**Kick-off: autonomous mobile robot for carts, with sensor mast**

Our customer rents logistics equipment to warehouses and assembly plants. Its carts are still pushed by hand. It wants a robot that drives under a cart, takes hold of it unaided and brings it to the next station, among people. Units change site every few weeks, are used by untrained staff and come back scuffed. The site's own technician has to get them running again.

**What it must do**
- Move one cart: 23 kg empty plus 105 kg of load, on the cart's own swivel casters, at up to 1.35 m/s. Brake from that speed within 1 m.
- Run 15 hours on a charge.
- Without a cart, turn on the spot inside a 1.6 m circle. Pass doors 1.2 m wide.
- See people and objects all round, also beside the cart, and things 70 mm high on the floor ahead.
- Keep its grip where the floor has hollows 10 mm deep.
- Give a standing person the start, stop and brake release controls, between 1.0 and 1.4 m above the floor.
- Allow a battery change in 10 minutes and a drive change in 30, by one technician with hand tools.

**The cart**
The body is 846 mm wide and its underside is 480 mm above the floor. There are 560 mm clear between the legs. It has no coupling yet; brackets to suit the robot may be bolted underneath.

**Limits**
- 90 kg at most with the battery, so that two people can get it on to a tail lift.
- Dry indoor floors, IP20.
- ISO 3691-4 for driverless trucks.
- 300 units a year, at a build cost of about €18,000 each.

Processes and suppliers are open.

## Design

**What the cart asks for**

A full cart weighs 128 kg. I budget 85 kg for the robot, so 213 kg has to move. Accelerating at 0.5 m/s² takes 107 N. Rolling drag, at an assumed 2 %, adds 42 N. The push is about 149 N.

I could lift the cart. That puts 128 × 9.81 = 1,256 N on my chassis and needs a lifting drive, only to relieve casters that already do the job. Towing from in front leaves the cart swinging behind. So the robot drives under the cart and pushes it. A tapered nose on the deck enters a guide under the cart, and a catch rises in front of a bar there, so that the cart can't run on when the robot brakes. Guide and bar are brackets that aren't in the model yet.

This fixes the envelope. The base is 500 mm wide, for the 560 between the legs. The coupling's top is at 434 mm, and the raised catch reaches 454, under a body at 480.

**Fitting battery and drives side by side**

Two independently driven wheels turn the robot on the spot without a steering drive. They are 200 mm in diameter on a 386 mm track, with four bought sprung casters round them. The 24.4 kg battery lies low between the wheels and slides in from the rear.

The battery decides how the motors stand. From the chassis wall to the tyre's inner face there are 82 mm. Motor, brake and encoder stack up to 46 + 12 + 29 + 14 = 101 mm before any gearbox, so they can't lie in line with the axle. A right-angle hypoid gearbox lets them stand upright.

Each motor gives 0.42 N m. Through 30:1 at 85 % that is 10.7 N m at the wheel, or 214 N from both tyres against the 149 needed. The 30 N m peak stays below the gearbox's 40.

Tipping sets the limit, not the motors. I estimate that 75 N m hold the front casters down. A push of 160 N at 434 mm takes 69 of them, so the amplifiers stop there. With 6 N m left on an estimate, the hold-down must be measured before release.

Grip has to survive a 10 mm hollow. Each drive slides on two 12 mm rods with 12 mm of droop. Two springs of 4 N/mm, compressed by 19 mm, press with 152 N. With the moving parts' weight each tyre carries about 209 N. Ten millimetres down, the springs still give 72 N and the tyre about 130. The tyre stands 58 mm outboard of the rods. With a side scrub of 125 N at the floor, the worst ball bush sees about (12.1 + 13.8 N m) / 2 / 45 mm + 125 / 4 N = 320 N. They are rated at 410. A full 13 mm bump with hard scrub can briefly pass that rating; the static rating has to be checked for it, and stronger bushes fitted if it falls short.

The left and right modules are the same, turned half round. With the side cover off, each comes out sideways after one plug and seven M6 screws, which is what the site technician needs.

**Chassis and skin at 300 a year**

The mass limit rules out a steel box. The deck alone is about 0.27 m² of 6 mm aluminium, or 4.3 kg. Steel of equal stiffness would be 4.2 mm thick and weigh 9. So the walls and floors are 3 mm 5052, laser-cut, bent and riveted. Welding would pull such thin sheet out of shape and need a fixture. Steel stays where loads are concentrated: caster shelves, module plates and bumper.

Injection moulds for covers half a metre long would never pay back at this volume and cost aim. I thermoform them from 3 mm ABS, and one tool forms both rear covers. Magnets hold them, so a scuffed cover comes off by hand; a new one is bonded to its magnet blocks in place.

The coupling plate is sand-cast A356, faced on its rim and top. The nose is milled acetal, which slides along the cart's guide without scoring it.

**The catch**

A 6 mm steel blade, hardened where it catches, turns on a 6 mm pin. A spring lifts it, and a gear motor pulls it down with an eccentric cam. Lifting by spring means that a dead motor doesn't drop the cart. I allow 600 N for the jolt of a full cart: 600 / (2 × 28.3 mm²) = 11 MPa in the pin. The force acts above the pivot and drives the blade further up, on to its stop. At the cam the spring asks for about 15 N × 4.3 mm = 0.06 N m, and the motor gives 0.7.

**The mast, and seeing past the cart**

The side lasers must look down past a body 846 wide, so their windows start 499 mm from the centreline. That makes the robot 1,073 mm wide. An upright mast on the deck would have to stand about 110 mm further forward and take that length from the cart. So the tube leaves the deck leaning back and bends upright at 402 mm behind the axle, with two struts up to the crossbar.

The tube is 60 × 3 in 6061. A sideways shove of 300 N at the panel puts 135 N m on the crossbar joint. With the 20 mm cable holes taken off, that is about 33 MPa, against roughly 100 for the welded alloy. The lasers on the mast sit in turned guards held by a few screws, because in rental use they will be hit.

A safety laser looks through a slot all round the front, between 182 and 224 mm. A small laser under the front shelf scans at 60 mm, for low objects. Another watches the rear, with four sonars, and one looks out at deck height for the cart.

**Stopping**

At 1.1 m/s² the robot stops from 1.35 m/s in 1.35² / 2.2 = 0.83 m and 1.23 s. Two channels order that ramp, and each cuts the power and closes the brakes 1.5 s later, after the ramp is over. Between a cart's legs the laser's field has to be narrow, so speed drops to 0.1 m/s and the bumper guards. It switches after 1.2 mm and has 10.8 left. Stopping takes 4.5 mm, plus about 4 for an assumed 0.04 s of reaction.

**Leads, assembly and service**

The mast's leads run inside its tube to a connector plate behind the rear covers. Motor leads hang in a loop that follows the suspension. Battery, motor and charge plugs have shells of different sizes, so they can't be mixed up; the motor leads' plugs, all of one kind, do fit each other's sockets. Swapped at the controller, they would make the robot reverse when told to go forward, so each lead is tied to a stay just inside its side wall. The 55 mm of lead beyond the tie reach its own socket; the other would take 114. The computer's 35 W go through an aluminium bridge into the deck; I estimate a rise of 29 K, still to be measured.

The side walls are riveted up on the bench, then joined by the floors. Casters, drive modules, bumper and electronics follow, then the deck with its latch, the mast, the head and the battery. The covers come last, because each formed one is bonded to its magnet bosses on the chassis, which serves as the jig.

To change the battery, the technician pulls the rear cover, undoes four M4 screws and slides the pack off its blind-mate plug.

**Check**

- Door 1.2 m: met, 1,073 mm.
- Turning circle 1.6 m: met, 1.40 m; the support wheels must stay inside the 1.6.
- Between the legs and under the cart: met, 500 mm wide of 560 and 434 mm high, 454 with the catch up, of 480.
- Mass 90 kg: to be confirmed. The model has 85 kg, which leaves 5 for the support wheels and their arms.
- 105 kg at 1.35 m/s: met by calculation on level floor. Drag at speed is 42 N of the 160 allowed, and the wheels' 774° a second give 1.35 m/s.
- Braking within 1 m: 0.83 m, plus 0.14 for an assumed 0.1 s of reaction, to be tested. It asks (234 − 42) / 418 = 0.46 of friction, which a wet floor won't give.
- 15 hours: 25.6 V × 88 Ah / 120 W = 18.8 h with a new battery, and 15 h with one that has aged to 80 % of its capacity; the 120 W are an estimate and must be measured. Driven non-stop at full speed with a full cart, the wheels take 42 × 1.35 / 0.85 = 67 W, and brakes, computer and lasers 74: an aged pack then lasts 12.8 h at most, as the motors' own losses, screen and lamps come on top. The customer must say how much of a shift is driving; if it is much over half, the pack must grow, and its added mass be saved elsewhere. A pack of 72 Ah would be 4.4 kg lighter, but last only 15.4 h when new and fall short as it ages.
- Hollows of 10 mm: to be tested. The 12 mm of droop keeps the tyre on the floor, but driving asks 74 / 130 = 0.57 of friction of it, and a full stop 0.74. If it slips, the springs need more preload, and the ball bushes a new sum.
- Objects 70 mm high: not shown yet. The scan at 60 mm finds them on a flat floor, but to hold that 1 m ahead, the laser has to be level within half a degree. The model has no means to level it, so shims must be added.
- All-round view: to be tested with a cart on.
- Controls: met, the panel lies between 1,001 and 1,131 mm, within the 1.0 to 1.4 m.
- Service times, IP20 and ISO 3691-4: to be tested. In reverse only an ordinary laser and the sonars look for people; unless an assessment to the standard allows that, the rear needs a safety-rated scanner or bumper.
- Cost: not costed; quotes have to show whether it keeps to €18,000. Bent sheet, formed covers, the shared rear tool and the single drive module serve it.

Three weak spots remain. A level pull of about 70 N on the head (75 N m / 1.07 m) lifts the front casters, and about 47 N (50 N m / 1.07 m) once the rear casters have swung forward in reverse, so its handles are for pushing only. A steady sideways push there tips the robot at about 148 N (834 N × 0.19 m / 1.07 m); the mast's 300 N stands for a short knock. That push, or a harder pull, can bring the robot down on someone, so two support wheels must go behind the cart, wide apart and just off the floor. Sideways they only move the tipping line from 0.19 m to about 0.22, so the head stands as low as its controls may: 160 mm higher, about 129 N would tip the robot. The wheels' reach has to be worked out for both and the result tested; they cost mass and clearance on ramps, and 5 kg at 0.2 m behind the rear casters takes 10 of the 75 N m, so the push limit, and with it the acceleration, must drop. Even at 160 N, a full cart won't go up ramps steeper than about 1:18.

The model that follows doesn't have the support wheels yet, and can't be released without them.

design.py (build123d, millimetres) builds the pieces and their assembly, and ends with product, the parts list, where each made piece names the folder of its shop programs. Its other words: bodies: what moves as one, the first standing still; joins: how the copies of a body hold; joints: a tree, each at 0 in the pose drawn; stops: copies that meet at the end of a range; couples: gears, screws, belts and cables; followers: pushed along until they touch; rolls: how it runs on the floor; springs: their two ends; cables: drawn only; order: each copy with the way it comes from, and how far; show: about six seconds of the product at work; along: threaded on before the wire is fixed; yearly: how many are made in a year; spec: the ratings, loads, sizes and flows of such a product; drives: what moves each axis; tools: tool points with their payload. Part 1 of 7:

FILE: design.py
"""Cart-carrying mobile robot with a sensor mast. The front is toward -y, its left toward +x, the origin on the floor between the drive wheels."""
import math
from functools import cache

from build123d import *


# Main sizes
WIDTH, DECK_Z, CLEARANCE = 1073, 383, 50
DECK_T = 6
UNDER_DECK = DECK_Z - DECK_T
WHEEL_D, WHEEL_W, TRACK = 200, 50, 386
AXLE_Z = WHEEL_D / 2
CLEAR = {2: 2.4, 3: 3.4, 4: 4.5, 5: 5.5, 6: 6.6}  # clearance holes by thread
CLINCH = {3: (4.2, 6.3, 1.5), 4: (5.4, 7.9, 2), 5: (6.4, 8.7, 2), 6: (8.7, 11, 4)}  # self-clinching nuts: shank, body, height
LOCK_NUT = {3: (5.5, 4), 4: (7, 5)}  # ISO 10511: flats, height
STANDOFF_D, STANDOFF_L = 4.2, 8
DOWEL_SEAT = 5.98  # reamed for a 6 m6 dowel
KEY_GRIP = 0.04  # a seat is this much shorter than its key
M7 = 0.01  # how much a bearing seat is under size, a side
SPOT = {"ISO4762": {2: (3.8, 2, 1.5), 3: (5.5, 3, 2.5), 4: (7, 4, 3), 5: (8.5, 5, 4), 6: (10, 6, 5)},  # screw heads: diameter, height, key
        "ISO7380": {3: (5.7, 1.65, 2), 4: (7.6, 2.2, 2.5), 5: (9.5, 2.75, 3), 6: (10.5, 3.3, 4)},
        "ISO10642": {3: (6.72, 1.86, 2), 4: (8.96, 2.48, 2.5), 5: (11.2, 3.1, 3)}}

# Covers: thermoformed ABS
SKIN_T, SEAM = 3, 1.5
BUMPER_TUCK, BUMPER_LAP = SKIN_T + SEAM, 2  # the bumper's lips are stepped in, and slide in behind the side covers' edges
SIDE_R, SIDE_PEAK, SIDE_FLAT = 1800, 248.8, 243  # the side is a sphere with a flat round the light disc
DISC_Z, WELL_D, WELL_X, WELL_DRAFT = 203, 205, 227, 5
EDGE_Y, EDGE_Z, EDGE_R = 231, 196, 470  # the arc in which a side cover ends, front and rear
SLOT_Z0, SLOT_Z1, SLOT_Y = 180, 226, -150  # the safety laser's slot, and where it opens in the sides
HATCH = ((87, DECK_Z + 5), (113, 338, 22), (260, 338))
BAND_Z = 338  # seam between the rear band and the door cover
PLAN_BACK = 140  # the end covers' plans close here
NOSE_ROWS = ((SLOT_Z1, 351, 197), (301, 347, 194), (376, 343, 191))  # height, radius of the front, x of the crease
BUMPER_ROWS = ((CLEARANCE, 349, 195), (110, 352.2, 201), (170, 355.4, 205))
REAR_ROWS = ((CLEARANCE, 343, 198), (213, 343, 206), (376, 343, 187))
CROWN = ((0, 0), (3.2, 0.7), (5.5, 2.2), (7, 4), (11, 10))  # rounded top edge: rise, inset
CREASE_R, LIP_R, LIP = 70, 14, 12
NOTCH_W, NOTCH_Z, NOTCH_R = 250, 77, 20  # the low laser's cut-out
HEEL, BROW = (16, 5), (14, 4)  # the steps in the bumper's lower and upper rear corners: length from the side cover, height
MAGNET_D, MAGNET_L, MAGNET_POCKET, MAGNET_SEAT = 12, 6, 12.1, 13
BOSS_W, BOSS_POCKET = 20, 3
MAGNET_ZS, HATCH_MAGNET_Z, HATCH_RIB = (92, 314), 358, (100, 185)
DIFFUSER_D, DIFFUSER_H, DIFFUSER_ROOM, CAP_D, CAP_X, CAP_SEAT = 200, 17, (172, 13), 180, 250, 1
LIGHT_BOARD_D, LIGHT_BOARD_HOLE, LIGHT_PCD, LIGHT_PILOT, LIGHT_CABLE_Z = 196, 14, 186, 2.3, DISC_Z + 42
DISC_PLUG_ZS, DISC_PLUG_OUT = (268, 292), 11
BOARD_T = 1.6

# Chassis: 3 mm sheet, riveted
T, BEND_R = 3, 4
BEND = T + BEND_R
WALL_X = 83
WALL_OUT = WALL_X + T
WALL_Y0, WALL_STEP_Y, WALL_Y1 = -215, -172, 303
FLOOR_Z, BAY_Z, SHELF_Z = 56, 282, 131  # undersides of battery floor, payload floor and caster shelves
FLOOR_TOP, BAY_TOP, SHELF_TOP = FLOOR_Z + T, BAY_Z + T, SHELF_Z + T
LEG, RIVET_UP = 30, 19  # a riveted flange, and its rivets' distance from the corner
RIVET_D, RIVET_HOLE = 4.8, 5
WING_Y, WING_X = 108, 222
STRIKER_T, STRIKER_W, STRIKER_IN, STRIKER_LEG = 2, 20, 22, 36
STRIKER_RIVET_ZS, DOOR_SCREW_ZS = (125, 285), (165, 245)
FLOOR_RIVET_YS, BAY_RIVET_YS = (-160, -35, 35, 160, 275), (-195, -160, 160, 220, 275)
WING_RIVET_ZS, CROSS_RIVET_ZS = (112, 190, 268, 346), (165, 255)
SHELF_WING_XS, SHELF_FOOT, SHELF_WALL_YS = (120, 190), ((104, -189), (104, -206)), (165, 245)
RAIL_W, RAIL_H, RAIL_SCREW_Z = 16, 32, 353
POST_W = 16
WALL_CABLE, GROMMET_HOLE, FLOOR_OPENING = (190, 338), 48, (62, -192, -166, 8)  # the last: half width, from y, to y, corner
SPEAKER_AT, SPEAKER_PITCH, WING_OPENING = (126, 333), 42, (150, 262, 50)  # the last: x, z, diameter
MODULE_PORT = (184, 328)  # where a drive module plugs into its rear wing
SERVICE_X, SERVICE_Z, SERVICE_H, SERVICE_FOOT_X, SERVICE_END = 188, 355, 26, 158, 210  # the bracket behind each hatch
SERVICE_SCREWS, SERVICE_PORT_Y, NETWORK_Y, KEYSTONE = [(166, SERVICE_Z + way * 7) for way in (1, -1)], 164, 193, (19.4, 14.8)  # the last: the standard keystone opening
BATTERY, BATTERY_Y, BATTERY_GRIP = (145, 390, 212), -150, 56  # it lies between the drive wheels
BATTERY_PLUG_Z, BATTERY_PLUG_SCREW_X, BATTERY_PINS, BATTERY_DATA = 230, 32, (-6, 6, 15), (4, 6, 0, -14)  # the last: the data pins' pitches and middle
PLUG_NOSE, PLUG_COLLAR, PLUG_FLOAT, PLUG_END_PLAY = (40, 16), (4.5, 3), 1.5, 0.3  # the collar: how far it stands out, thickness
BATTERY_GUIDE, BATTERY_GUIDE_YS, BATTERY_GUIDE_Z, BATTERY_GUIDE_SCREWS, GUIDE_MITRE, GUIDE_PLAY = (16, 10), (-140, 150), 92, (-120, 0, 120), 60, 0.5
DOOR_T, DOOR_W, DOOR_Z0, DOOR_Z1 = 3, 232, 150, 262
BATTERY_GRIP_Z, DOOR_PAD_T, DOOR_PAD_SQUEEZE = 200, 10, 3
DOOR_Y = BATTERY_Y + BATTERY[1] + BATTERY_GRIP + DOOR_PAD_T - DOOR_PAD_SQUEEZE  # where the door carries its pad
PAD_SIZE, PAD_Y, PAD_SCREW_Y, CONTACT_X, CONTACT_D, CONTACT_HOLE = (100, 44, 8), 273, 15, 28, 36, 8
PAD_POCKET, PAD_WEB, PAD_COUNTERBORE, CONTACT_STUD, CONTACT_GROOVE = 20, 2.5, (6.5, 3), 4.5, (7.6, 0.9)  # a contact's pocket and the web under it; its stud's length; its groove to DIN 471
CONTACT_T, CONTACT_TAPPED = 3.5, 6.5  # a contact's disc, and the depth of its terminal's hole
PAD_Z = FLOOR_Z - PAD_SIZE[2]
SONAR_XS, SONAR_Z, SONAR_D, SONAR_WALL_Y = (134, 166), 158, 18, 272

# Deck screws: to the front wings, the side rails, the nose posts and the side walls
WING_SCREW, RAIL_SCREW, POST_AT, WALL_SCREWS = (203, -150), (198, 12), (74, -302), ((105, 215), (105, 275))

# Scan slot, front lasers and bumper
LINER_T, V_T = 2, 1.5
V_WALL = ((220, -152), (70, -232))
V_SCREW, V_LUG = (62, 218), (16, 18)  # the screw in each slanted face: along it, height; the roof's lug behind it: width, length
LINER_BOLT, LINER_PROP, SPACER_D, SPACER_BORE = (135, -174), (165, -266), 10, 6
SAFETY_Y, SAFETY_BODY, SAFETY_EARS = -282, (104, 98, 88), ((59, 5), (59, 37))
LASER_W, LASER_H, HOOD_H, LASER_PITCH, LASER_CABLE = 60, 56, 30, 32, 14  # the small 270 degree scanners
LASER_PLUG_D, LASER_PLUG_L = 9, 24  # M8
LOW_Y, COUPLING_LASER_Y, COUPLING_LASER_Z = -269, -213, 329
LOW_GUARD_T, LOW_GUARD_Z, LOW_GUARD_SCREW = 3, 40, (22, -211)
HAT_T, HAT_Y, HAT_SCREW_X = 2, -204, 51
# The bumper switches after 1.2 and has 10.8 more to give; at creeping speed, 0.1 m/s, the loaded robot stops in 8.5.
BUMPER_TRAVEL, BUMPER_Z, BUMPER_LOW_Z, BUMPER_PLATE, BUMPER_SCREWS = 12, 153, 100, (200, 8, 80), ((20, 153), (90, 128))
BUMPER_RELIEF = (66, 46, 6)  # the plate passes over the low laser's case: width, height, corner
BUMPER_Z0, GUIDE_X, GUIDE_RECESS, BUMPER_ROD_SEAT, YOKE = 88, 50, 5, 8.02, (156, 16, 3)
ARM_BEND_X, ARM_KNEE, ARM_TIP, CORNER_BOSS_OUT = 108, (187, -284), (209, -238), 38  # the frame's arms in plan, and their bosses' distance from the knee
BUMPER_BUFFER, LOW_BUFFER_X, LOW_STOP_XS = (15.5, 22, 4), 88, (74, 116)  # the rubber rings; the low ones land on flanges of the shelf
GUIDE_GAP = BUMPER_TRAVEL + BUMPER_BUFFER[2]
SWITCH_X, SWITCH_HELD, RISER_T, RISER_SCREW = 80.5, 8.5, 4, (6.5, -18)  # at rest the yoke holds a lever's tip SWITCH_HELD from its switch's holes

# Casters
CASTER_D, CASTER_W, TRAIL = 75, 25, 28
FRONT_CASTER, REAR_CASTER = (120, -239), (155, 205)  # the front treads swing clear of the bumper's cover when it is pushed home
CASTER_TURNS = (-24, -54, 20, -108)  # each wheel's trail: front left, front right, rear left, rear right
CASTER_PLATE, CASTER_PITCH, CASTER_BARREL, CASTER_UP = 50, 36, 32, 8

# Drive module; along the axle from the carrier's outer face, along the motor from the gearbox's top
RATIO, CARRIER_X, MOTOR_S, MOTOR_Z = 30, 162, -36, 168
DROOP, BUMP = 12, 13
ROD_D, ROD_X, ROD_Y = 12, 135, 72
MODULE_T, MODULE_R, MODULE_W, MODULE_Z0, MODULE_Z1, MODULE_LEG = 4, 5, 210, 54, 312, 66
TOP_BAR, TOP_BAR_SCREW_YS, ROD_SEAT, ROD_TAP = (60, 180, 12), (-54, 0, 54), (12.04, 4), 21  # the bar: width, length, thickness; a rod's seat in it: diameter, depth
TOP_BAR_Z = MODULE_Z1 - TOP_BAR[2]
MODULE_WINDOW, MODULE_SCREWS = (96, 266), ((-40, 276), (0, 276), (40, 276), (-96, 170), (96, 170), (-96, 235), (96, 235))
ROD_L = TOP_BAR_Z + ROD_SEAT[1] - MODULE_Z0 - MODULE_T
CARRIER_W, CARRIER_DEEP, CARRIER_LOW, CARRIER_HIGH, CARRIER_WEB, CARRIER_GAP = 176, 44, -32, 48, 12, 112
CARRIER_LEG_LOW, CARRIER_LOBE_W, CARRIER_LOBE_R = -27, 76, 12  # the legs' underside; the lobe under the pilot, and its blend into them
BUSH_D, BUSH_L, SEAT_T = 21, 30, 4  # LM12 ball bushes, bonded in H7 bores
BUFFER_BORE, BUFFER_D, BUFFER_T = 13, 23, 3
SPRING_D, SPRING_WIRE, SPRING_COILS, SPRING_FREE, SLEEVE_BORE = 31, 3.5, 18, 167, 12.4  # 4 N/mm: with the unsprung weight, 209 N on each tyre
SPRING_Z = AXLE_Z + CARRIER_HIGH
SPRING_L = TOP_BAR_Z - SEAT_T - SPRING_Z
PILOT_D, HOUSING_D, GEARBOX_BOLTS = 52, 84, (52, 48)
WHEEL_BEARING, WHEEL_BEARING_S, SEAL, SEAL_S = (20, 42, 12), (-6, 19), (25, 42, 7), 32  # 6004
AXLE_END, FLANGE_S, RIM_S, RIM_END, FLANGE_D, WHEEL_PCD = -63, 40, 48, 54, 54, 40
AXLE_KEY, AXLE_KEY_S, AXLE_KEY_FLOOR = (6, 28), -36, 6.5  # DIN 6885
AXLE_GROOVE, HUB_END = (19, 1.3), -9.5  # DIN 471
RIM_D, RIM_FLANGE_D, BEAD_S, RIM_START = 94, 114, (11, 50), 7  # the seat of a 200 x 50 tyre, ETRTO 50-94
RIM_BORE, RIM_RECESS, RING_BORE, RING_T, RING_PCD = 60, 86, 67, 3, 80  # the recess clears the gearbox's screws
MOTOR_D, MOTOR_H, SHIELD_T, TIE_PCD, TIE_HOLE, MOTOR_PILOT = 68, 46, 12, 59, 4.8, 40
STATOR_D, STATOR_BORE, STATOR_Z, STACK, ROTOR_BORE, AIR_GAP = 50, 35, 19, 14, 26, 0.6
MOTOR_BEARING, MOTOR_BEARING_Z, MOTOR_LEAD_Z, MOTOR_LEAD_D, MOTOR_LEAD_ANGLE = (12, 28, 8), (4, MOTOR_H), 38, 8, 240  # 6001
BRAKE_D, BRAKE_L, BRAKE_PCD, BRAKE_Z = 56, 29, 48, MOTOR_H + SHIELD_T
ENCODER_D, ENCODER_H, ENCODER_PITCH, ENCODER_Z, ENCODER_HUB = 30, 14, 38, BRAKE_Z + BRAKE_L, (7, 8.6)  # the last: radius, height of its set screw
INPUT_KEY, INPUT_KEY_Z, INPUT_KEY_FLOOR = (3, 10), -13, 3.2  # DIN 6885
BRAKE_KEY, BRAKE_KEY_Z, BRAKE_KEY_FLOOR = (2, 8), BRAKE_Z + 5, 2.8  # DIN 6885

# Controller and boards
CORE_T, CORE_W, CORE_Y0, CORE_Y1, CORE_H = 2, 142, -135, 125, 82
CORE_FLOOR = BAY_TOP + CORE_T
CORE_SCREWS, LID_SCREW_X = ((26, -118), (23, 108)), 52
COMPUTER_Y, COMPUTER, COMPUTER_LIFT, RELAY_Y, RELAY_BOARD, AMP_AT, AMP = 66, (132, 76), 45, -44, (132, 140), (34, 69), (62, 50)  # the computer stands on pillars over the amplifiers
BAY_BOARD_AT, BAY_BOARD, BOARD_INSET = (39, 250), (66, 80), 5
PORT_ZS, FRONT_PORT_X, REAR_PORT_X, BATTERY_PORT_X, MOTOR_PORT_X = (305, 326, 347), 47, 45, 34, 40
SHELLS = {"E": (30.8, 16.9, 25), "A": (39.1, 25.2, 33.3), "B": (53, 38.9, 47), "C": (69.3, 55.4, 63.5)}  # D-sub, IEC 60807-3: flange, shell, screws' pitch
PORT_FLANGE_H, PORT_SHELL_H, PORT_SHELL_L, PORT_DEEP, PLUG_EAR, PLUG_L = 12.5, 7.9, 6, 9, 7, 32
MATED, PLAIN_FLANGE_T = 6.5, 1  # between the flanges of a D-sub pair that is fully home; the flange of a socket that lies on the front of its sheet
JACK_POST_L = MATED - CORE_T
FAN_Z, SPREADER_H, BRIDGE, BRIDGE_PITCH, BRIDGE_COUNTERBORE = 315, 8, (100, 60), (88, 48), (6, 3.2)  # the computer's heat goes up a bridge into the deck
GAP_PAD_T, GAP_PAD_SQUEEZE = 4, 1
STAY_SCREW, STAY_Y, STAY_TOP, STAY_W = (68, 187), 199, 324, 16  # each motor lead is tied to a stay inside its side wall
MAST_PLATE_Y, MAST_PLATE_ZS, MAST_PLATE_LEG, MAST_PORT_ZS = 236, (324, 370), 20, (357, 336)  # the plate under the mast's foot that its leads plug into
MAST_PLATE_SCREWS, COAX_AT, COAX_HOLE, COAX_L = ((224, 336), (224, 358)), (48, 346), 6.5, 26
POLE_XS, FUSE_Y, RELAY_PROPS = (38, 18), -42, ((2, -65), (2, 0), (2, 65), (-61, 0))  # on the stop relay board: the left and the right amplifier's path, their fuses' pegs, its inner supports
# where the leads plug into the boards, from each board's middle
RELAY_PLUGS = {"battery": (46, -62), "left amplifier": (POLE_XS[0], 59), "right amplifier": (POLE_XS[1], 59), "computer power": (-54, -47), "bumper": (-47, -61), "laser": (-24, -61),
               "panel": (-40, 62), "user stop": (-16, 62), "latch": (-5.5, 59), "computer": (-51, 50), "right drive": (-29, 50), "left drive": (-10, 50)}
LATCH_PLUGS = {"controller": (0, -33), "motor": (14, 31), "cart": (-14, 31), "up": (-25, -8), "down": (-25, 10), "cam": (0, 31)}
SONAR_PLUGS = {"controller": (0, -33), "left outer": (25, -10), "left inner": (25, 12), "right outer": (-25, -10), "right inner": (-25, 12)}

# Coupling
PLATE_H, PLATE_TOP_T = 51, 5
PLATE_TOP = DECK_Z + PLATE_H
PLATE_PLAN = ((210, 195, 5), (210, 140, 5), (150, -8, 12), (124, -36, 3))
PLATE_ROOM = ((180, 189, 9), (180, 164, 9), (204, 164, 9), (204, 141, 9), (155, 20, 9), (121, 20, 9), (121, -30, 9))
PLATE_DRAFT, ROOM_DRAFT, ROOM_FILLET = 1, 1.5, 3
PLATE_SCREWS = ((134, 8), (193, 178))
LATCH_SLOT, CART_SLOT = (0, -20, 178, 8), (-166, 122, 178, 6)  # x, from y, to y, width
NOSE_H, NOSE_LIP_T, NOSE_ROUND = 49, 13, 4
NOSE_PLAN = ((147, -37, 6), (147, -58, 20), (110, -166, 60), (0, -296, 70))
NOSE_FOOT = ((141, -37, 6), (141, -56, 20), (100, -142, 20), (50, -203, 4), (30, -166, 10))
NOSE_SCREWS = [(0, -128), *((side * x, y) for x, y in ((124, -48), (86, -114), (48, -177)) for side in (1, -1))]
NOSE_COUNTERBORE, NOSE_SLEEVE, NOSE_EDGE_HOLE = (10.5, 6), (6, 8), (5, 12, 50)  # the last: diameter, depth, and place along the lip's slanted edge
BLADE_T, LATCH_BUSH_D, LATCH_PIVOT, TOE = 6, 8, (-4, 420), (184, 407, 2)  # the toe's corner stops under the plate
TOE_ARM = complex(TOE[0] - TOE[2] - LATCH_PIVOT[0], TOE[1] - TOE[2] - LATCH_PIVOT[1])
LATCH_ANGLE = round(math.degrees(math.asin((PLATE_TOP - PLATE_TOP_T - TOE[2] - LATCH_PIVOT[1]) / abs(TOE_ARM)) - math.atan2(TOE_ARM.imag, TOE_ARM.real)), 2)
CAM_AT, CAM_D, CAM_BORE, CAM_E, CAM_X, CAM_W, FOLLOWER_D = (66, 411), 20, 6.02, 4.3, 5, 12, 6
FOLLOWER_Z = CAM_AT[1] - CAM_E - CAM_D / 2 - FOLLOWER_D / 2
LATCH_WALL_X, LATCH_WALL_T, LATCH_BASE_T, LATCH_SPRING_Y, LATCH_SPRING_TOP = 25, 5.5, 3, 34, 410
LATCH_SEAT_D, LATCH_SENSOR_D, SENSOR_HOLE, SENSOR_GAP, SENSOR_WALL_X = 12.5, 8, 8.5, 1, (10, 18)
LATCH_SHIM, LATCH_PLAY, GIB_AT, GIB = (6.06, 12, 0.5), 0.1, (138, 421), (8, 16)  # shims at the pivot and two brass screws by the sensors leave the blade LATCH_PLAY each way
LATCH_END_Y, LOBE_W, KEY_WAY = 146, 18, (9, 416)  # the blade is notched on both sides of its lobe for the motor screws' key: width, top
BLADE_EDGE_Z, SENSOR_LAP = 409, 1.2  # at each end of the stroke an edge of the blade lies SENSOR_LAP past the axis of that end's sensor
LATCH_SENSORS, LATCH_SCREWS = ((100, BLADE_EDGE_Z + SENSOR_LAP), (118, 416)), ((-18, 16), (18, 16), (-18, 76), (16, 112))  # down, up
BLADE_WINDOW = (12, LATCH_SENSORS[1][1] + SENSOR_LAP - (LATCH_SENSORS[1][0] - LATCH_PIVOT[0]) * math.sin(math.radians(LATCH_ANGLE)), 422)  # before the up sensor: width, from, to
CART_SENSOR_SCREWS, LATCH_CABLE = ((-166, 133), (-166, 163)), (55, 172)
BEZEL_W, BEZEL_R, BEZEL_HOLE = 74, 14, 70

# Mast
TUBE_D, TUBE_T, MAST_Y, BAR_Z, MAST_TOP = 60, 3, 402, 621, 961
MAST_BEND_Z, MAST_R, MAST_ANGLE = 538, 120, 60
FOOT_T, FOOT_W, FOOT_Y = 8, 100, (197, 329)
FOOT_SCREWS = [(sx * 40, y) for y in (215, 262, 309) for sx in (-1, 1)]
BEND_END = (MAST_Y - MAST_R * (1 - math.cos(math.radians(MAST_ANGLE))), MAST_BEND_Z - MAST_R * math.sin(math.radians(MAST_ANGLE)))
MAST_LEG = (BEND_END[1] - DECK_Z - FOOT_T) / math.cos(math.radians(MAST_ANGLE))
MAST_FOOT_Y = BEND_END[0] - MAST_LEG * math.sin(math.radians(MAST_ANGLE))
FIXTURE_HOLE = (MAST_FOOT_Y + 20 * math.tan(math.radians(MAST_ANGLE)), DECK_Z + FOOT_T + 20)  # the tube is bolted down here while its mitre is cut
ARM_START, ARM_END, ARM_SCREW_X, COPE_D, CROSS_HOLE = 9, 434, 425, TUBE_D + 0.4, 20
LUG_D, LUG_L, LUG_PITCH = 14, 11, 80
PLUG_H, PLUG_BORE, PLUG_PCD = 18, 26, 40
PLUG_RIM, PLUG_BLEND = 8, 5  # the plug's rim blends the mast into the head
STRUT_D, STRUT_X, STRUT_FOOT_Y = 14, 164, 272
STRUT_PAD, STRUT_PITCH, STRUT_HOLE, SADDLE_H = (54, 28, 6), (38, 14), 4.8, 12
STRUT_FOOT, STRUT_FOOT_HOLES = (-36, 10), (14, 14, 0, -22)  # from and to across the strut; its screws stand inboard
SADDLE_Z = BAR_Z - TUBE_D / 2 - 10
STRUT_RISE = SADDLE_Z - DECK_Z - 2 * STRUT_PAD[2]
STRUT_LEAN = math.degrees(math.atan2(MAST_Y - STRUT_FOOT_Y, STRUT_RISE))
STRUT_L = math.hypot(MAST_Y - STRUT_FOOT_Y, STRUT_RISE)
GUARD_D, GUARD_BORE, GUARD_L, GUARD_END, GUARD_SCREW_Z = 100, 91, 94.5, 4.5, 5
GUARD_X = WIDTH / 2 - GUARD_L
WINDOW, WINDOW_BACK, GUARD_NOSE_R = (57, GUARD_L - GUARD_END), 24, 23  # the side laser's window: from, to; its depth past the axis
LASER_SEAT = 2
REAR_Y, REAR_Z, REAR_WINDOW, REAR_WINDOW_FRONT, REAR_FLAT = 492, 626.5, (56, 82), 30, 49.5
REAR_SCREW_ZS, REAR_CABLE_Z = (644, 660), 590

# Operator head
HEAD_W, HEAD_FRONT, HEAD_REAR, HEAD_TOP, HEAD_CREASE, HEAD_TILT, HEAD_SIDE_T = 350, 308, 455, 1131, 1085, 28, 8
HEAD_LIP_Y, HEAD_CHIN_R = 386, 12
TILT_SIN, TILT_COS = math.sin(math.radians(HEAD_TILT)), math.cos(math.radians(HEAD_TILT))
HEAD_LIP_Z = HEAD_TOP - (HEAD_REAR - HEAD_LIP_Y) * TILT_COS / TILT_SIN
FACE_L = (HEAD_REAR - HEAD_LIP_Y) / TILT_SIN
FACE_SCREW_V, DOUBLER = 52, (100, -19, 35, 4)  # the doubler: width, from and to about the mast, thickness
ANTENNA_AT, ANTENNA_L, BEACON_AT, BEACON, BEACON_BASE = (157, 344), 112, (-74, 346), (48, 32), 10
HANDLE_D, HANDLE_L, HANDLE_OUT, HANDLE_R, HANDLE_DEEP = 10, 133, 27, 17, 40
SCREEN, SCREEN_CUT, SCREEN_PITCH = (190, 118), (170, 100), (180, 108)
STOP_AT, KEY_AT, KEY_DEEP, BUTTONS_AT = (-130, 26), (-130, -36), 40, ((130, 40), (130, 0), (130, -40))
HEAD_PLUG_D, HEAD_PLUG_V, HEAD_PLUG_OUT = 18.5, (-30, 52), 17.5  # M16, up the front wall: diameter, from and to, its axis off the wall

X, Y, Z = Vector(1, 0, 0), Vector(0, 1, 0), Vector(0, 0, 1)
UP = (Align.CENTER, Align.CENTER, Align.MIN)
CUT = Mode.SUBTRACT
SIDES = (1, -1)  # left, right
SIDE_VIEW = Plane.YZ  # sketched in y and z, extruded along +x
REAR_VIEW = Plane.XZ  # sketched in x and z, extruded along -y


# ---------------------------------------------------------------- features that many pieces share

def outline(*corners):
    """A flat face through corners (x, y) or (x, y, radius)."""
    count, edges, ends = len(corners), [], []
    for k, corner in enumerate(corners):
        here = Vector(corner[:2])
        if len(corner) < 3 or not corner[2]:
            ends.append((here, None, here))
            continue
        back, on = ((Vector(corners[(k + step) % count][:2]) - here).normalized() for step in (-1, 1))
        half = math.radians(back.get_angle(on)) / 2
        run = corner[2] / math.tan(half)
        ends.append((here + back * run, here + (back + on).normalized() * corner[2] * (1 / math.sin(half) - 1), here + on * run))
    for (start, middle, end), following in zip(ends, ends[1:] + ends[:1]):
        if middle is not None:
            edges.append(Edge.make_three_point_arc(start, middle, end))
        if (following[0] - end).length > 1e-6:
            edges.append(Edge.make_line(end, following[0]))
    face = Face(Wire(edges))
    return face if face.normal_at().Z > 0 else -face


def symmetric(*half):
    """The corners of one half, and their mirror images across x = 0."""
    return (*half, *((-c[0], *c[1:]) for c in reversed(half) if c[0]))


def strip(thickness, radius, *line):
    """The section of a bent sheet: line is one face's corners, the metal lies to its left; a corner may name its own inside radius."""
    points = [Vector(p[:2]) for p in line]
    ways = [(b - a).normalized() for a, b in zip(points, points[1:])]
    near, far = [], []
    for k, p in enumerate(points):
        a, b = ways[max(k - 1, 0)], ways[min(k, len(ways) - 1)]
        q = p + Z.cross(a + b) * (thickness / (1 + a.dot(b)))
        turn, inside = a.cross(b).Z, line[k][2] if len(line[k]) > 2 else radius
        radii = (0, 0) if abs(turn) < 1e-9 else (inside + thickness, inside) if turn > 0 else (inside, inside + thickness)
        near.append((p.X, p.Y, radii[0]))
        far.append((q.X, q.Y, radii[1]))
    return outline(*near, *reversed(far))


def slab(plane, face, start, end, mode=Mode.ADD):
    """Extrudes a face, drawn on plane, from start to end along the plane's normal."""
    extrude(plane.offset(start) * face, amount=end - start, dir=plane.z_dir, mode=mode)


def box(x0, x1, y0, y1, z0, z1, radius=0, mode=Mode.ADD):
    """A block between two corners, its upright edges rounded."""
    slab(Plane.XY, outline((x0, y0, radius), (x1, y0, radius), (x1, y1, radius), (x0, y1, radius)), z0, z1, mode)


def turned(*profile, mode=Mode.ADD):
    """Revolves a half section (radius, z) about z."""
    revolve(Plane.XZ * outline(*profile), Axis.Z, mode=mode)


def rod(at, way, diameter, length, mode=Mode.ADD):
    add(Solid.make_cylinder(diameter / 2, length, Plane(at, z_dir=way)), mode=mode)


def holes(points, way, diameter, depth):
    """Round holes that start at points and go along way."""
    add([Solid.make_cylinder(diameter / 2, depth, Plane(p, z_dir=way)) for p in points], mode=CUT)


def countersinks(points, way, thread, depth):
    """Clearance holes with the cone of ISO 10642."""
    head = SPOT["ISO10642"][thread][0] / 2
    sink = Solid.revolve(Plane.XZ * outline((0, -0.5), (head + 0.5, -0.5), (CLEAR[thread] / 2, head - CLEAR[thread] / 2), (CLEAR[thread] / 2, depth), (0, depth)), 360, Axis.Z).rotate(Axis.Z, 45)
    add([Plane(p, z_dir=way) * sink for p in points], mode=CUT)


def flange(a, b, inward, way, leg, t=T, r=BEND_R):
    """A bend of 90 degrees and its leg. a to b is the outer corner, inward points into the sheet that it stands on, way along the leg."""
    plane = Plane(a, x_dir=inward, z_dir=inward.cross(way))
    section = outline((r + t, 0), (0, 0, r + t), (0, leg), (t, leg), (t, t, r), (r + t, t))
    slab(plane, section, *sorted((0, (Vector(b) - Vector(a)).dot(plane.z_dir))))


def circle_of(pcd, count, z, start=0):
    return [(pcd / 2 * math.cos(a), pcd / 2 * math.sin(a), z) for a in (math.radians(start + 360 * k / count) for k in range(count))]


def grid(pitch_x, pitch_y, z, x=0, y=0):
    return [(x + i * pitch_x / 2, y + j * pitch_y / 2, z) for j in (-1, 1) for i in (-1, 1)]


def both(points, z):
    """Points (x, y) on the left and on the right, at one height."""
    return [(side * x, y, z) for side in SIDES for x, y in points]


def place(at, way=Z, across=None):
    """A place whose z points along way, and whose x along across."""
    return Location(Plane(at, x_dir=across, z_dir=way))


def tapped_rod(d, length, thread, depth):
    """A length of ground shaft, chamfered and tapped at both ends."""
    r, t = d / 2, thread / 2
    with BuildPart() as shaft:
        turned((t, 0), (r - 0.5, 0), (r, 0.5), (r, length - 0.5), (r - 0.5, length), (t, length), (t, length - depth), (0, length - depth), (0, depth), (t, depth))
    return shaft.part


def mirrored(part):
    with BuildPart() as other:
        add(part.mirror(Plane.YZ))
    return other.part


# ---------------------------------------------------------------- standard parts

@cache
def make_screw(standard, d, length):
    head, high, key = SPOT[standard][d]
    shank = ((0, -length), (d / 2 - 0.1 * d, -length), (d / 2, -length + 0.1 * d))
    with BuildPart() as screw:
        if standard == "ISO4762":
            turned(*shank, (d / 2, 0), (head / 2, 0), (head / 2, high, 0.1 * d), (0, high))
        elif standard == "ISO7380":
            turned(*shank, (d / 2, 0), (head / 2, 0), (head / 2, 0.2 * high), (0.36 * head, high, 0.4 * d), (0, high))
        else:
            turned(*shank, (d / 2, -high), (head / 2, 0), (0, 0))
        with BuildSketch(Plane.XY.offset(0 if standard == "ISO10642" else high)):
            RegularPolygon(key / 2, 6, major_radius=False)
        extrude(amount=-0.55 * high, mode=CUT)
    return screw.part


@cache
def make_tapping_screw(d=2.9, length=13):
    with BuildPart() as screw:
        turned((0, -length), (0.3, -length), (d / 2, 2.3 - length), (d / 2, 0), (2.75, 0), (2.75, 2.2, 1), (0, 2.2))
        box(-1.5, 1.5, -0.3, 0.3, 1, 3, mode=CUT)
        box(-0.3, 0.3, -1.5, 1.5, 1, 3, mode=CUT)
    return screw.part


@cache
def make_set_screw(d, length):
    point, key, deep = {3: (0.35, 1.5, 2), 8: (1.25, 4, 5)}[d]  # ISO 4026
    with BuildPart() as screw:
        turned((0, -length), (d / 2 - point, -length), (d / 2, point - length), (d / 2, 0), (0, 0))
        with BuildSketch():
            RegularPolygon(key / 2, 6, major_radius=False)
        extrude(amount=-deep, mode=CUT)
    return screw.part


@cache
def make_nut(d, flats, high):
    with BuildPart() as nut:
        with BuildSketch():
            RegularPolygon(flats / 2, 6, major_radius=False)
            Circle(d / 2, mode=CUT)
        extrude(amount=high)
    return nut.part


@cache
def make_hexagon(flats, high):
    with BuildPart() as bar:
        with BuildSketch():
            RegularPolygon(flats / 2, 6, major_radius=False)
        extrude(amount=high)
    return bar.part


@cache
def make_lock_nut(d):
    flats, high = LOCK_NUT[d]
    with BuildPart() as nut:
        add(make_nut(d, flats, 0.8 * d))
        turned((d / 2, 0.8 * d), (0.47 * flats, 0.8 * d), (0.47 * flats, high, 0.5), (d / 2, high))
    return nut.part


@cache
def make_ring(bore, outside, length, edge=0):
    """A plain ring from z = 0 up: spacers, bushes, pads, springs as fitted."""
    a, b = bore / 2, outside / 2
    with BuildPart() as ring:
        if edge:
            turned((a, 0), (b - edge, 0), (b, edge), (b, length - edge), (b - edge, length), (a, length))
        else:
            turned((a, 0), (b, 0), (b, length), (a, length))
    return ring.part


@cache
def make_clinch_nut(d):
    shank, body, high = CLINCH[d]
    with BuildPart() as nut:
        turned((d / 2, -0.9), (shank / 2, -0.9), (shank / 2, 0), (body / 2, 0), (body / 2, high), (d / 2, high))
    return nut.part


@cache
def make_rivet(grip):
    """A dome-headed blind rivet, set in a stack of this thickness."""
    r = RIVET_D / 2
    with BuildPart() as rivet:
        turned((0, 0.6), (1.5, 0.6), (1.5, 2), (3.4, 1.7, 3), (5, 0.7), (5, 0), (r, 0), (r, -grip), (3.1, -grip), (3.5, -grip - 1.9, 2), (2.2, -grip - 6.5), (0, -grip - 6.5))
    return rivet.part


def race(bearing):
    """The diameter that parts a ball bearing's rings."""
    return bearing[0] + 0.32 * (bearing[1] - bearing[0])


def ball_track(bearing, play):
    r, middle, half = race(bearing) / 2 + 2 * play, bearing[2] / 2, 1 - play
    return (r, 0), (r, middle - half), (r - 0.6, middle - half), (r - 0.6, middle + half), (r, middle + half), (r, bearing[2])


@cache
def make_inner_ring(bearing):
    with BuildPart() as ring:
        turned((bearing[0] / 2, bearing[2]), (bearing[0] / 2, 0), *ball_track(bearing, 0))
    return ring.part


@cache
def make_outer_ring(bearing):
    r, wide = bearing[1] / 2, bearing[2]
    with BuildPart() as ring:
        turned(*ball_track(bearing, 0.05), (r - 0.3, wide), (r, wide - 0.3), (r, 0.3), (r - 0.3, 0))
    return ring.part


def keyseat(key, z, start, end):
    """A round-ended key's seat along z, cut along +x from start to end."""
    w, half = key[0] / 2, (key[1] - KEY_GRIP) / 2
    slab(SIDE_VIEW, outline((-w, z - half, w), (w, z - half, w), (w, z + half, w), (-w, z + half, w)), start, end, CUT)


@cache
def make_key(key):
    """A parallel key to DIN 6885 A."""
    wide, long = key
    with BuildPart() as piece:
        with BuildSketch():
            SlotOverall(long, wide)
        extrude(amount=wide)
        chamfer(piece.edges().group_by(Axis.Z)[0] + piece.edges().group_by(Axis.Z)[-1], 0.3 if wide > 4 else 0.2)
    return piece.part


# ---------------------------------------------------------------- units as their makers' data sheets give them

GEAR_MOTOR_SPUR_D = 37  # gearbox diameter
GEAR_MOTOR_SPUR_GEARS = 26.5  # gearbox length
GEAR_MOTOR_SPUR_CAN = 34.5  # motor diameter
GEAR_MOTOR_SPUR_CAN_L = 30.8  # motor length behind the gearbox
GEAR_MOTOR_SPUR_OFF = 7  # shaft from the gearbox's middle
GEAR_MOTOR_SPUR_SHAFT = 6  # shaft diameter
GEAR_MOTOR_SPUR_FLAT = 5.5  # shaft over its flat
GEAR_MOTOR_SPUR_SHAFT_L = 21  # shaft's end from the front
GEAR_MOTOR_SPUR_FLAT_L = 12  # length of the flat
GEAR_MOTOR_SPUR_BOSS = 12  # boss round the shaft, diameter
GEAR_MOTOR_SPUR_BOSS_H = 6  # boss height
GEAR_MOTOR_SPUR_RING = 31  # circle of the six M3 threads, diameter
GEAR_MOTOR_SPUR_ENCODER = 12  # length of the encoder, 0 without


def make_gear_motor_spur_motor():
    end = -GEAR_MOTOR_SPUR_GEARS - GEAR_MOTOR_SPUR_CAN_L
    top = Align.CENTER, Align.CENTER, Align.MAX
    with BuildPart() as motor:
        with Locations((0, -GEAR_MOTOR_SPUR_OFF, 0)):
            Cylinder(GEAR_MOTOR_SPUR_D / 2, 3, align=top)  # front plate
            Cylinder(GEAR_MOTOR_SPUR_D / 2 - 0.3, GEAR_MOTOR_SPUR_GEARS, align=top)
            with Locations((0, 0, 1 - GEAR_MOTOR_SPUR_GEARS)):
                Cylinder(GEAR_MOTOR_SPUR_D / 2, 1, align=top)
            with Locations((0, 0, -GEAR_MOTOR_SPUR_GEARS)):
                Cylinder(GEAR_MOTOR_SPUR_CAN / 2, GEAR_MOTOR_SPUR_CAN_L, align=top)
            with PolarLocations(GEAR_MOTOR_SPUR_RING / 2, 6, 30):
                Cylinder(1.5, 6, mode=Mode.SUBTRACT)
        fillet(motor.edges().filter_by(GeomType.CIRCLE).group_by(Axis.Z)[0], 2)
        Cylinder(GEAR_MOTOR_SPUR_BOSS / 2, GEAR_MOTOR_SPUR_BOSS_H, align=(Align.CENTER, Align.CENTER, Align.MIN))
        Cylinder(GEAR_MOTOR_SPUR_SHAFT / 2 + 0.03, 2 * GEAR_MOTOR_SPUR_BOSS_H, mode=Mode.SUBTRACT)
        with Locations((0, -GEAR_MOTOR_SPUR_OFF, end)):
            Cylinder(5, 2.5, align=top)  # rear bearing
        with Locations((-11, -GEAR_MOTOR_SPUR_OFF, end), (11, -GEAR_MOTOR_SPUR_OFF, end)):
            Box(0.5, 3, 6, align=top)  # terminals
        if GEAR_MOTOR_SPUR_ENCODER:
            with Locations((0, -GEAR_MOTOR_SPUR_OFF, end - 2.5)):
                Cylinder(GEAR_MOTOR_SPUR_CAN / 2 - 1, 1.6, align=top)  # its board, on the rear bearing and terminals
                Cylinder(7, GEAR_MOTOR_SPUR_ENCODER - 2.5, align=top)  # magnet on the motor's rear shaft
                with Locations((0, -11, 0)):
                    Box(15, 6, 7, align=top)  # plug for six wires
    return motor.part


def make_gear_motor_spur_shaft():
    with BuildPart() as shaft:
        with Locations((0, 0, -GEAR_MOTOR_SPUR_BOSS_H + 0.1)):
            Cylinder(GEAR_MOTOR_SPUR_SHAFT / 2, GEAR_MOTOR_SPUR_SHAFT_L + GEAR_MOTOR_SPUR_BOSS_H - 0.1, align=(Align.CENTER, Align.CENTER, Align.MIN))
        chamfer(shaft.edges().group_by(Axis.Z)[-1], 0.5)
        with Locations((0, GEAR_MOTOR_SPUR_FLAT - GEAR_MOTOR_SPUR_SHAFT / 2, GEAR_MOTOR_SPUR_SHAFT_L - GEAR_MOTOR_SPUR_FLAT_L)):
            Box(GEAR_MOTOR_SPUR_SHAFT, GEAR_MOTOR_SPUR_SHAFT, GEAR_MOTOR_SPUR_FLAT_L, align=(Align.CENTER, Align.MIN, Align.MIN), mode=Mode.SUBTRACT)
    return shaft.part


EMERGENCY_STOP_D = 22  # threaded body in the hole
EMERGENCY_STOP_COLLAR = 29.5  # collar diameter
EMERGENCY_STOP_COLLAR_H = 11  # collar height
EMERGENCY_STOP_HEAD = 40  # mushroom head diameter
EMERGENCY_STOP_HEAD_H = 19  # head height
EMERGENCY_STOP_RISE = 39  # head's top above the panel, without a key
EMERGENCY_STOP_TRAVEL = 5  # travel to the latch
EMERGENCY_STOP_KEY_D = 0  # lock barrel in the head, 0 for twist release
EMERGENCY_STOP_PANEL = 2  # panel thickness that it is drawn for
EMERGENCY_STOP_MAX_PANEL = 5  # thickest panel
EMERGENCY_STOP_NUT = 29  # fixing ring diameter
EMERGENCY_STOP_NUT_H = 6  # fixing ring height
EMERGENCY_STOP_DEEP = 47  # depth behind the panel's front, without solder tabs
EMERGENCY_STOP_BLOCK_W = 10  # width of one contact block
EMERGENCY_STOP_BLOCK_L = 38  # length of the contact blocks
EMERGENCY_STOP_BLOCKS = 2  # contact blocks side by side
EMERGENCY_STOP_SCREW = 5.5  # head of a terminal screw, turned from behind (0: solder tabs)
EMERGENCY_STOP_TERM_W = 0  # solder tab's width (0: screw terminals)
EMERGENCY_STOP_TERM_T = 0  # solder tab's thickness
EMERGENCY_STOP_TERM_L = 0  # solder tab's length


def make_emergency_stop_body():
    with BuildPart() as body:
        Cylinder(EMERGENCY_STOP_COLLAR / 2, EMERGENCY_STOP_COLLAR_H, align=(Align.CENTER, Align.CENTER, Align.MIN))
        fillet(body.edges().group_by(Axis.Z)[-1], 1.2)
        Cylinder(EMERGENCY_STOP_D / 2, EMERGENCY_STOP_MAX_PANEL + EMERGENCY_STOP_NUT_H + 2, rotation=(180, 0, 0), align=(Align.CENTER, Align.CENTER, Align.MIN))
        with Locations((0, 0, EMERGENCY_STOP_COLLAR_H)):
            Cylinder(0.41 * EMERGENCY_STOP_D + 0.15, 2 * EMERGENCY_STOP_TRAVEL + 2, mode=Mode.SUBTRACT)  # the head's stem slides here
    return body.part


def make_emergency_stop_head():
    with BuildPart() as head:
        with Locations((0, 0, EMERGENCY_STOP_RISE - EMERGENCY_STOP_HEAD_H / 2)):
            Cylinder(EMERGENCY_STOP_HEAD / 2, EMERGENCY_STOP_HEAD_H)
        fillet(head.edges().group_by(Axis.Z)[-1], 0.5 * EMERGENCY_STOP_HEAD_H)
        fillet(head.edges().group_by(Axis.Z)[0], 1.5)
        with Locations((0, 0, EMERGENCY_STOP_COLLAR_H - 0.8)):
            Cylinder(0.41 * EMERGENCY_STOP_D, EMERGENCY_STOP_RISE - EMERGENCY_STOP_COLLAR_H - 2, align=(Align.CENTER, Align.CENTER, Align.MIN))
        if EMERGENCY_STOP_KEY_D:
            with Locations((0, 0, EMERGENCY_STOP_RISE - 1)):
                Cylinder(EMERGENCY_STOP_KEY_D / 2, 5, align=(Align.CENTER, Align.CENTER, Align.MIN))
            with Locations((0, 0, EMERGENCY_STOP_RISE + 4)):
                Box(2, 0.55 * EMERGENCY_STOP_KEY_D, 6, mode=Mode.SUBTRACT)  # keyway
        else:
            with BuildSketch(Plane.XY.offset(EMERGENCY_STOP_RISE)):  # arrows that show the way to turn
                for a in (0, 120, 240):
                    SlotArc(CenterArc((0, 0), 0.19 * EMERGENCY_STOP_HEAD, a, 60), 0.035 * EMERGENCY_STOP_HEAD)
                    with Locations(Location((0.19 * EMERGENCY_STOP_HEAD * math.cos(math.radians(a)), 0.19 * EMERGENCY_STOP_HEAD * math.sin(math.radians(a)), 0), (0, 0, a + 30))):
                        RegularPolygon(0.07 * EMERGENCY_STOP_HEAD, 3)
            extrude(amount=-0.7, mode=Mode.SUBTRACT)
    return head.part


def make_emergency_stop_nut():
    with BuildPart() as nut:
        with Locations((0, 0, -EMERGENCY_STOP_PANEL - EMERGENCY_STOP_NUT_H / 2)):
            Cylinder(EMERGENCY_STOP_NUT / 2, EMERGENCY_STOP_NUT_H)
            with PolarLocations(EMERGENCY_STOP_NUT / 2, 12):
                Cylinder(0.05 * EMERGENCY_STOP_NUT, EMERGENCY_STOP_NUT_H, mode=Mode.SUBTRACT)
            Cylinder(EMERGENCY_STOP_D / 2, EMERGENCY_STOP_NUT_H, mode=Mode.SUBTRACT)
    return nut.part

def make_emergency_stop_contacts():
    top = -EMERGENCY_STOP_MAX_PANEL - EMERGENCY_STOP_NUT_H - 2
    with BuildPart() as contacts:
        with Locations((0, 0, top - 3)):
            Box(EMERGENCY_STOP_COLLAR, EMERGENCY_STOP_COLLAR, 6)  # coupling on the body's end
        fillet(contacts.edges().filter_by(Axis.Z), 2)
        with Locations((0, 0, (top - 6 - EMERGENCY_STOP_DEEP) / 2)):
            with GridLocations(EMERGENCY_STOP_BLOCK_W, 0, EMERGENCY_STOP_BLOCKS, 1):
                Box(EMERGENCY_STOP_BLOCK_W - 0.3, EMERGENCY_STOP_BLOCK_L, EMERGENCY_STOP_DEEP + top - 6)
        if EMERGENCY_STOP_SCREW:
            with GridLocations(EMERGENCY_STOP_BLOCK_W, EMERGENCY_STOP_BLOCK_L, EMERGENCY_STOP_BLOCKS, 2):
                with Locations((0, 0, 8 - EMERGENCY_STOP_DEEP)):
                    Box(4.5, 12, 4.5, mode=Mode.SUBTRACT)  # the wire goes in at the block's end
            with GridLocations(EMERGENCY_STOP_BLOCK_W, EMERGENCY_STOP_BLOCK_L - 10, EMERGENCY_STOP_BLOCKS, 2):
                with Locations((0, 0, -EMERGENCY_STOP_DEEP)):
                    Cylinder(EMERGENCY_STOP_SCREW / 2 + 0.5, 6, mode=Mode.SUBTRACT)
                with Locations((0, 0, 2.2 - EMERGENCY_STOP_DEEP)):
                    Cylinder(EMERGENCY_STOP_SCREW / 2, 2.4)  # terminal screw, sunk
                with Locations((0, 0, 1 - EMERGENCY_STOP_DEEP)):
                    Box(EMERGENCY_STOP_SCREW, 1, 1.6, mode=Mode.SUBTRACT)
        else:
            with Locations((0, 0, -EMERGENCY_STOP_DEEP - EMERGENCY_STOP_TERM_L / 2)):
                with GridLocations(EMERGENCY_STOP_BLOCK_W, EMERGENCY_STOP_BLOCK_L - 1.6 * EMERGENCY_STOP_TERM_W, EMERGENCY_STOP_BLOCKS, 2):
                    Box(EMERGENCY_STOP_TERM_W, EMERGENCY_STOP_TERM_T, EMERGENCY_STOP_TERM_L)
    return contacts.part


PANEL_PUSH_BUTTON_BARREL = 19  # barrel thread, major diameter
PANEL_PUSH_BUTTON_HEAD = 22  # head diameter
PANEL_PUSH_BUTTON_HEAD_H = 2  # head height
PANEL_PUSH_BUTTON_BUTTON = 14.5  # button diameter
PANEL_PUSH_BUTTON_RAISE = 0.3  # how far the button stands above the head
PANEL_PUSH_BUTTON_TRAVEL = 2.5  # button travel
PANEL_PUSH_BUTTON_THREAD_L = 16  # threaded length behind the panel's front
PANEL_PUSH_BUTTON_DEPTH = 30  # depth behind the panel's front, without the tabs
PANEL_PUSH_BUTTON_TABS = [[x, y] for x in (-4.75, 0, 4.75) for y in (-3.5, 3.5)]  # tabs' places, x and y
PANEL_PUSH_BUTTON_TAB_L = 7  # tab length
PANEL_PUSH_BUTTON_NUT = 22  # nut across flats
PANEL_PUSH_BUTTON_PANEL = 2  # panel thickness for which the nut is drawn
PANEL_PUSH_BUTTON_RING = []  # diameter of the light ring, on lit sizes


def make_panel_push_button_body():
    with BuildPart() as body:
        with Locations((0, 0, PANEL_PUSH_BUTTON_HEAD_H / 2)):
            Cylinder(PANEL_PUSH_BUTTON_HEAD / 2, PANEL_PUSH_BUTTON_HEAD_H)
        chamfer(body.edges().sort_by(Axis.Z)[-1], 0.8)
        with Locations((0, 0, -PANEL_PUSH_BUTTON_THREAD_L / 2)):
            Cylinder(PANEL_PUSH_BUTTON_BARREL / 2, PANEL_PUSH_BUTTON_THREAD_L)
        with Locations((0, 0, -PANEL_PUSH_BUTTON_DEPTH / 2)):
            Cylinder(PANEL_PUSH_BUTTON_BARREL / 2 - 1, PANEL_PUSH_BUTTON_DEPTH)  # plastic switch block
        with Locations(*[(x, y, -PANEL_PUSH_BUTTON_DEPTH - PANEL_PUSH_BUTTON_TAB_L / 2) for x, y in PANEL_PUSH_BUTTON_TABS]):
            Box(0.5, 2.2 if PANEL_PUSH_BUTTON_BARREL < 14 else 2.8, PANEL_PUSH_BUTTON_TAB_L)
        with Locations(*[Location((x, y, -PANEL_PUSH_BUTTON_DEPTH - PANEL_PUSH_BUTTON_TAB_L + 2), (0, 90, 0)) for x, y in PANEL_PUSH_BUTTON_TABS]):
            Cylinder(0.6, 1, mode=Mode.SUBTRACT)
        for ring in PANEL_PUSH_BUTTON_RING:  # light ring round the button
            with Locations((0, 0, PANEL_PUSH_BUTTON_HEAD_H)):
                Cylinder(ring / 2, 0.5, mode=Mode.SUBTRACT)
        with Locations((0, 0, PANEL_PUSH_BUTTON_HEAD_H - 2.6 - PANEL_PUSH_BUTTON_TRAVEL)):
            Cylinder(PANEL_PUSH_BUTTON_BUTTON / 2 + 0.1, 9, align=(Align.CENTER, Align.CENTER, Align.MIN), mode=Mode.SUBTRACT)
    return body.part


def make_panel_push_button_button():
    with BuildPart() as button:
        with Locations((0, 0, PANEL_PUSH_BUTTON_HEAD_H - 2.5)):
            Cylinder(PANEL_PUSH_BUTTON_BUTTON / 2, 2.5 + PANEL_PUSH_BUTTON_RAISE, align=(Align.CENTER, Align.CENTER, Align.MIN))
        fillet(button.edges().sort_by(Axis.Z)[-1], 0.25)
    return button.part


def make_panel_push_button_nut():
    with BuildPart() as nut:
        with BuildSketch(Plane.XY.offset(-PANEL_PUSH_BUTTON_PANEL)):
            RegularPolygon(PANEL_PUSH_BUTTON_NUT / 2, 6, major_radius=False)
            Circle(PANEL_PUSH_BUTTON_BARREL / 2 + 0.04, mode=Mode.SUBTRACT)
        extrude(amount=-3)
    return nut.part


# DIN 471: thickness, height of the lugs, width opposite the gap, plier holes, width of a lug, gap between the lugs
AXLE_CIRCLIP, CONTACT_CIRCLIP = (1.2, 4, 2.6, 2, 4, 3.6), (0.8, 3.2, 1.5, 1.2, 2.4, 1.8)


def make_circlip(groove, sizes):
    thick, lug, back, hole, wide, gap = sizes
    inner = groove[0] / 2  # it sits on the groove's floor
    across = gap / 2 + wide / 2  # from the middle to a plier hole
    with BuildPart() as ring:
        with BuildSketch() as flat:
            with Locations((0, 0.2 * back)):
                Circle(inner + 0.8 * back)  # off centre: the ring thins towards its lugs
            with Locations((-across, -0.6 * inner), (across, -0.6 * inner)):
                Rectangle(wide, inner + lug, align=(Align.CENTER, Align.MAX))
            Circle(inner + lug, mode=Mode.INTERSECT)
            Circle(inner, mode=Mode.SUBTRACT)
            Rectangle(gap, inner + 2 * lug, align=(Align.CENTER, Align.MAX), mode=Mode.SUBTRACT)
            fillet(flat.vertices(), 0.15 * back)
            down = math.sqrt((inner + lug - hole) ** 2 - across**2)
            with Locations((-across, -down), (across, -down)):
                Circle(hole / 2, mode=Mode.SUBTRACT)  # for the pliers
        extrude(amount=thick)
    return ring.part


WAVE_WASHER_OD = 27.6  # outer diameter
WAVE_WASHER_ID = 23  # inner diameter
WAVE_WASHER_T = 0.3  # sheet thickness
WAVE_WASHER_HIGH = 1.4  # working height, as drawn


def wave_washer_helper(radius):
    turns = [math.radians(10 * i) for i in range(36)]
    wave = (WAVE_WASHER_HIGH - WAVE_WASHER_T) / 2
    return Edge.make_spline([(radius * math.cos(a), radius * math.sin(a), wave + wave * math.cos(3 * a)) for a in turns], periodic=True)


def make_wave_washer_washer():
    with BuildPart() as washer:
        sheet = Face.make_surface_from_curves(wave_washer_helper(WAVE_WASHER_ID / 2), wave_washer_helper(WAVE_WASHER_OD / 2))  # the waved underside
        extrude(sheet, amount=WAVE_WASHER_T, dir=(0, 0, 1))
    return washer.part


GUIDE_BLOCK_SHAFT = 8  # shaft diameter (h6, hardened)
GUIDE_BLOCK_H = 11  # shaft's centre from the seat
GUIDE_BLOCK_W = 34  # width
GUIDE_BLOCK_L = 58  # length along the shaft
GUIDE_BLOCK_T = 22  # overall height
GUIDE_BLOCK_WING = 18  # height at the screws
GUIDE_BLOCK_D = 15  # bush diameter
GUIDE_BLOCK_LB = 48  # length of the bush or bushes inside
GUIDE_BLOCK_BX = 24  # screws' pitch across
GUIDE_BLOCK_BY = 42  # screws' pitch along the shaft
GUIDE_BLOCK_TH = 4  # thread in the seat
GUIDE_BLOCK_DEEP = 8  # thread depth
GUIDE_BLOCK_HOLE = 3.4  # hole on through the block, for a smaller screw from the far side
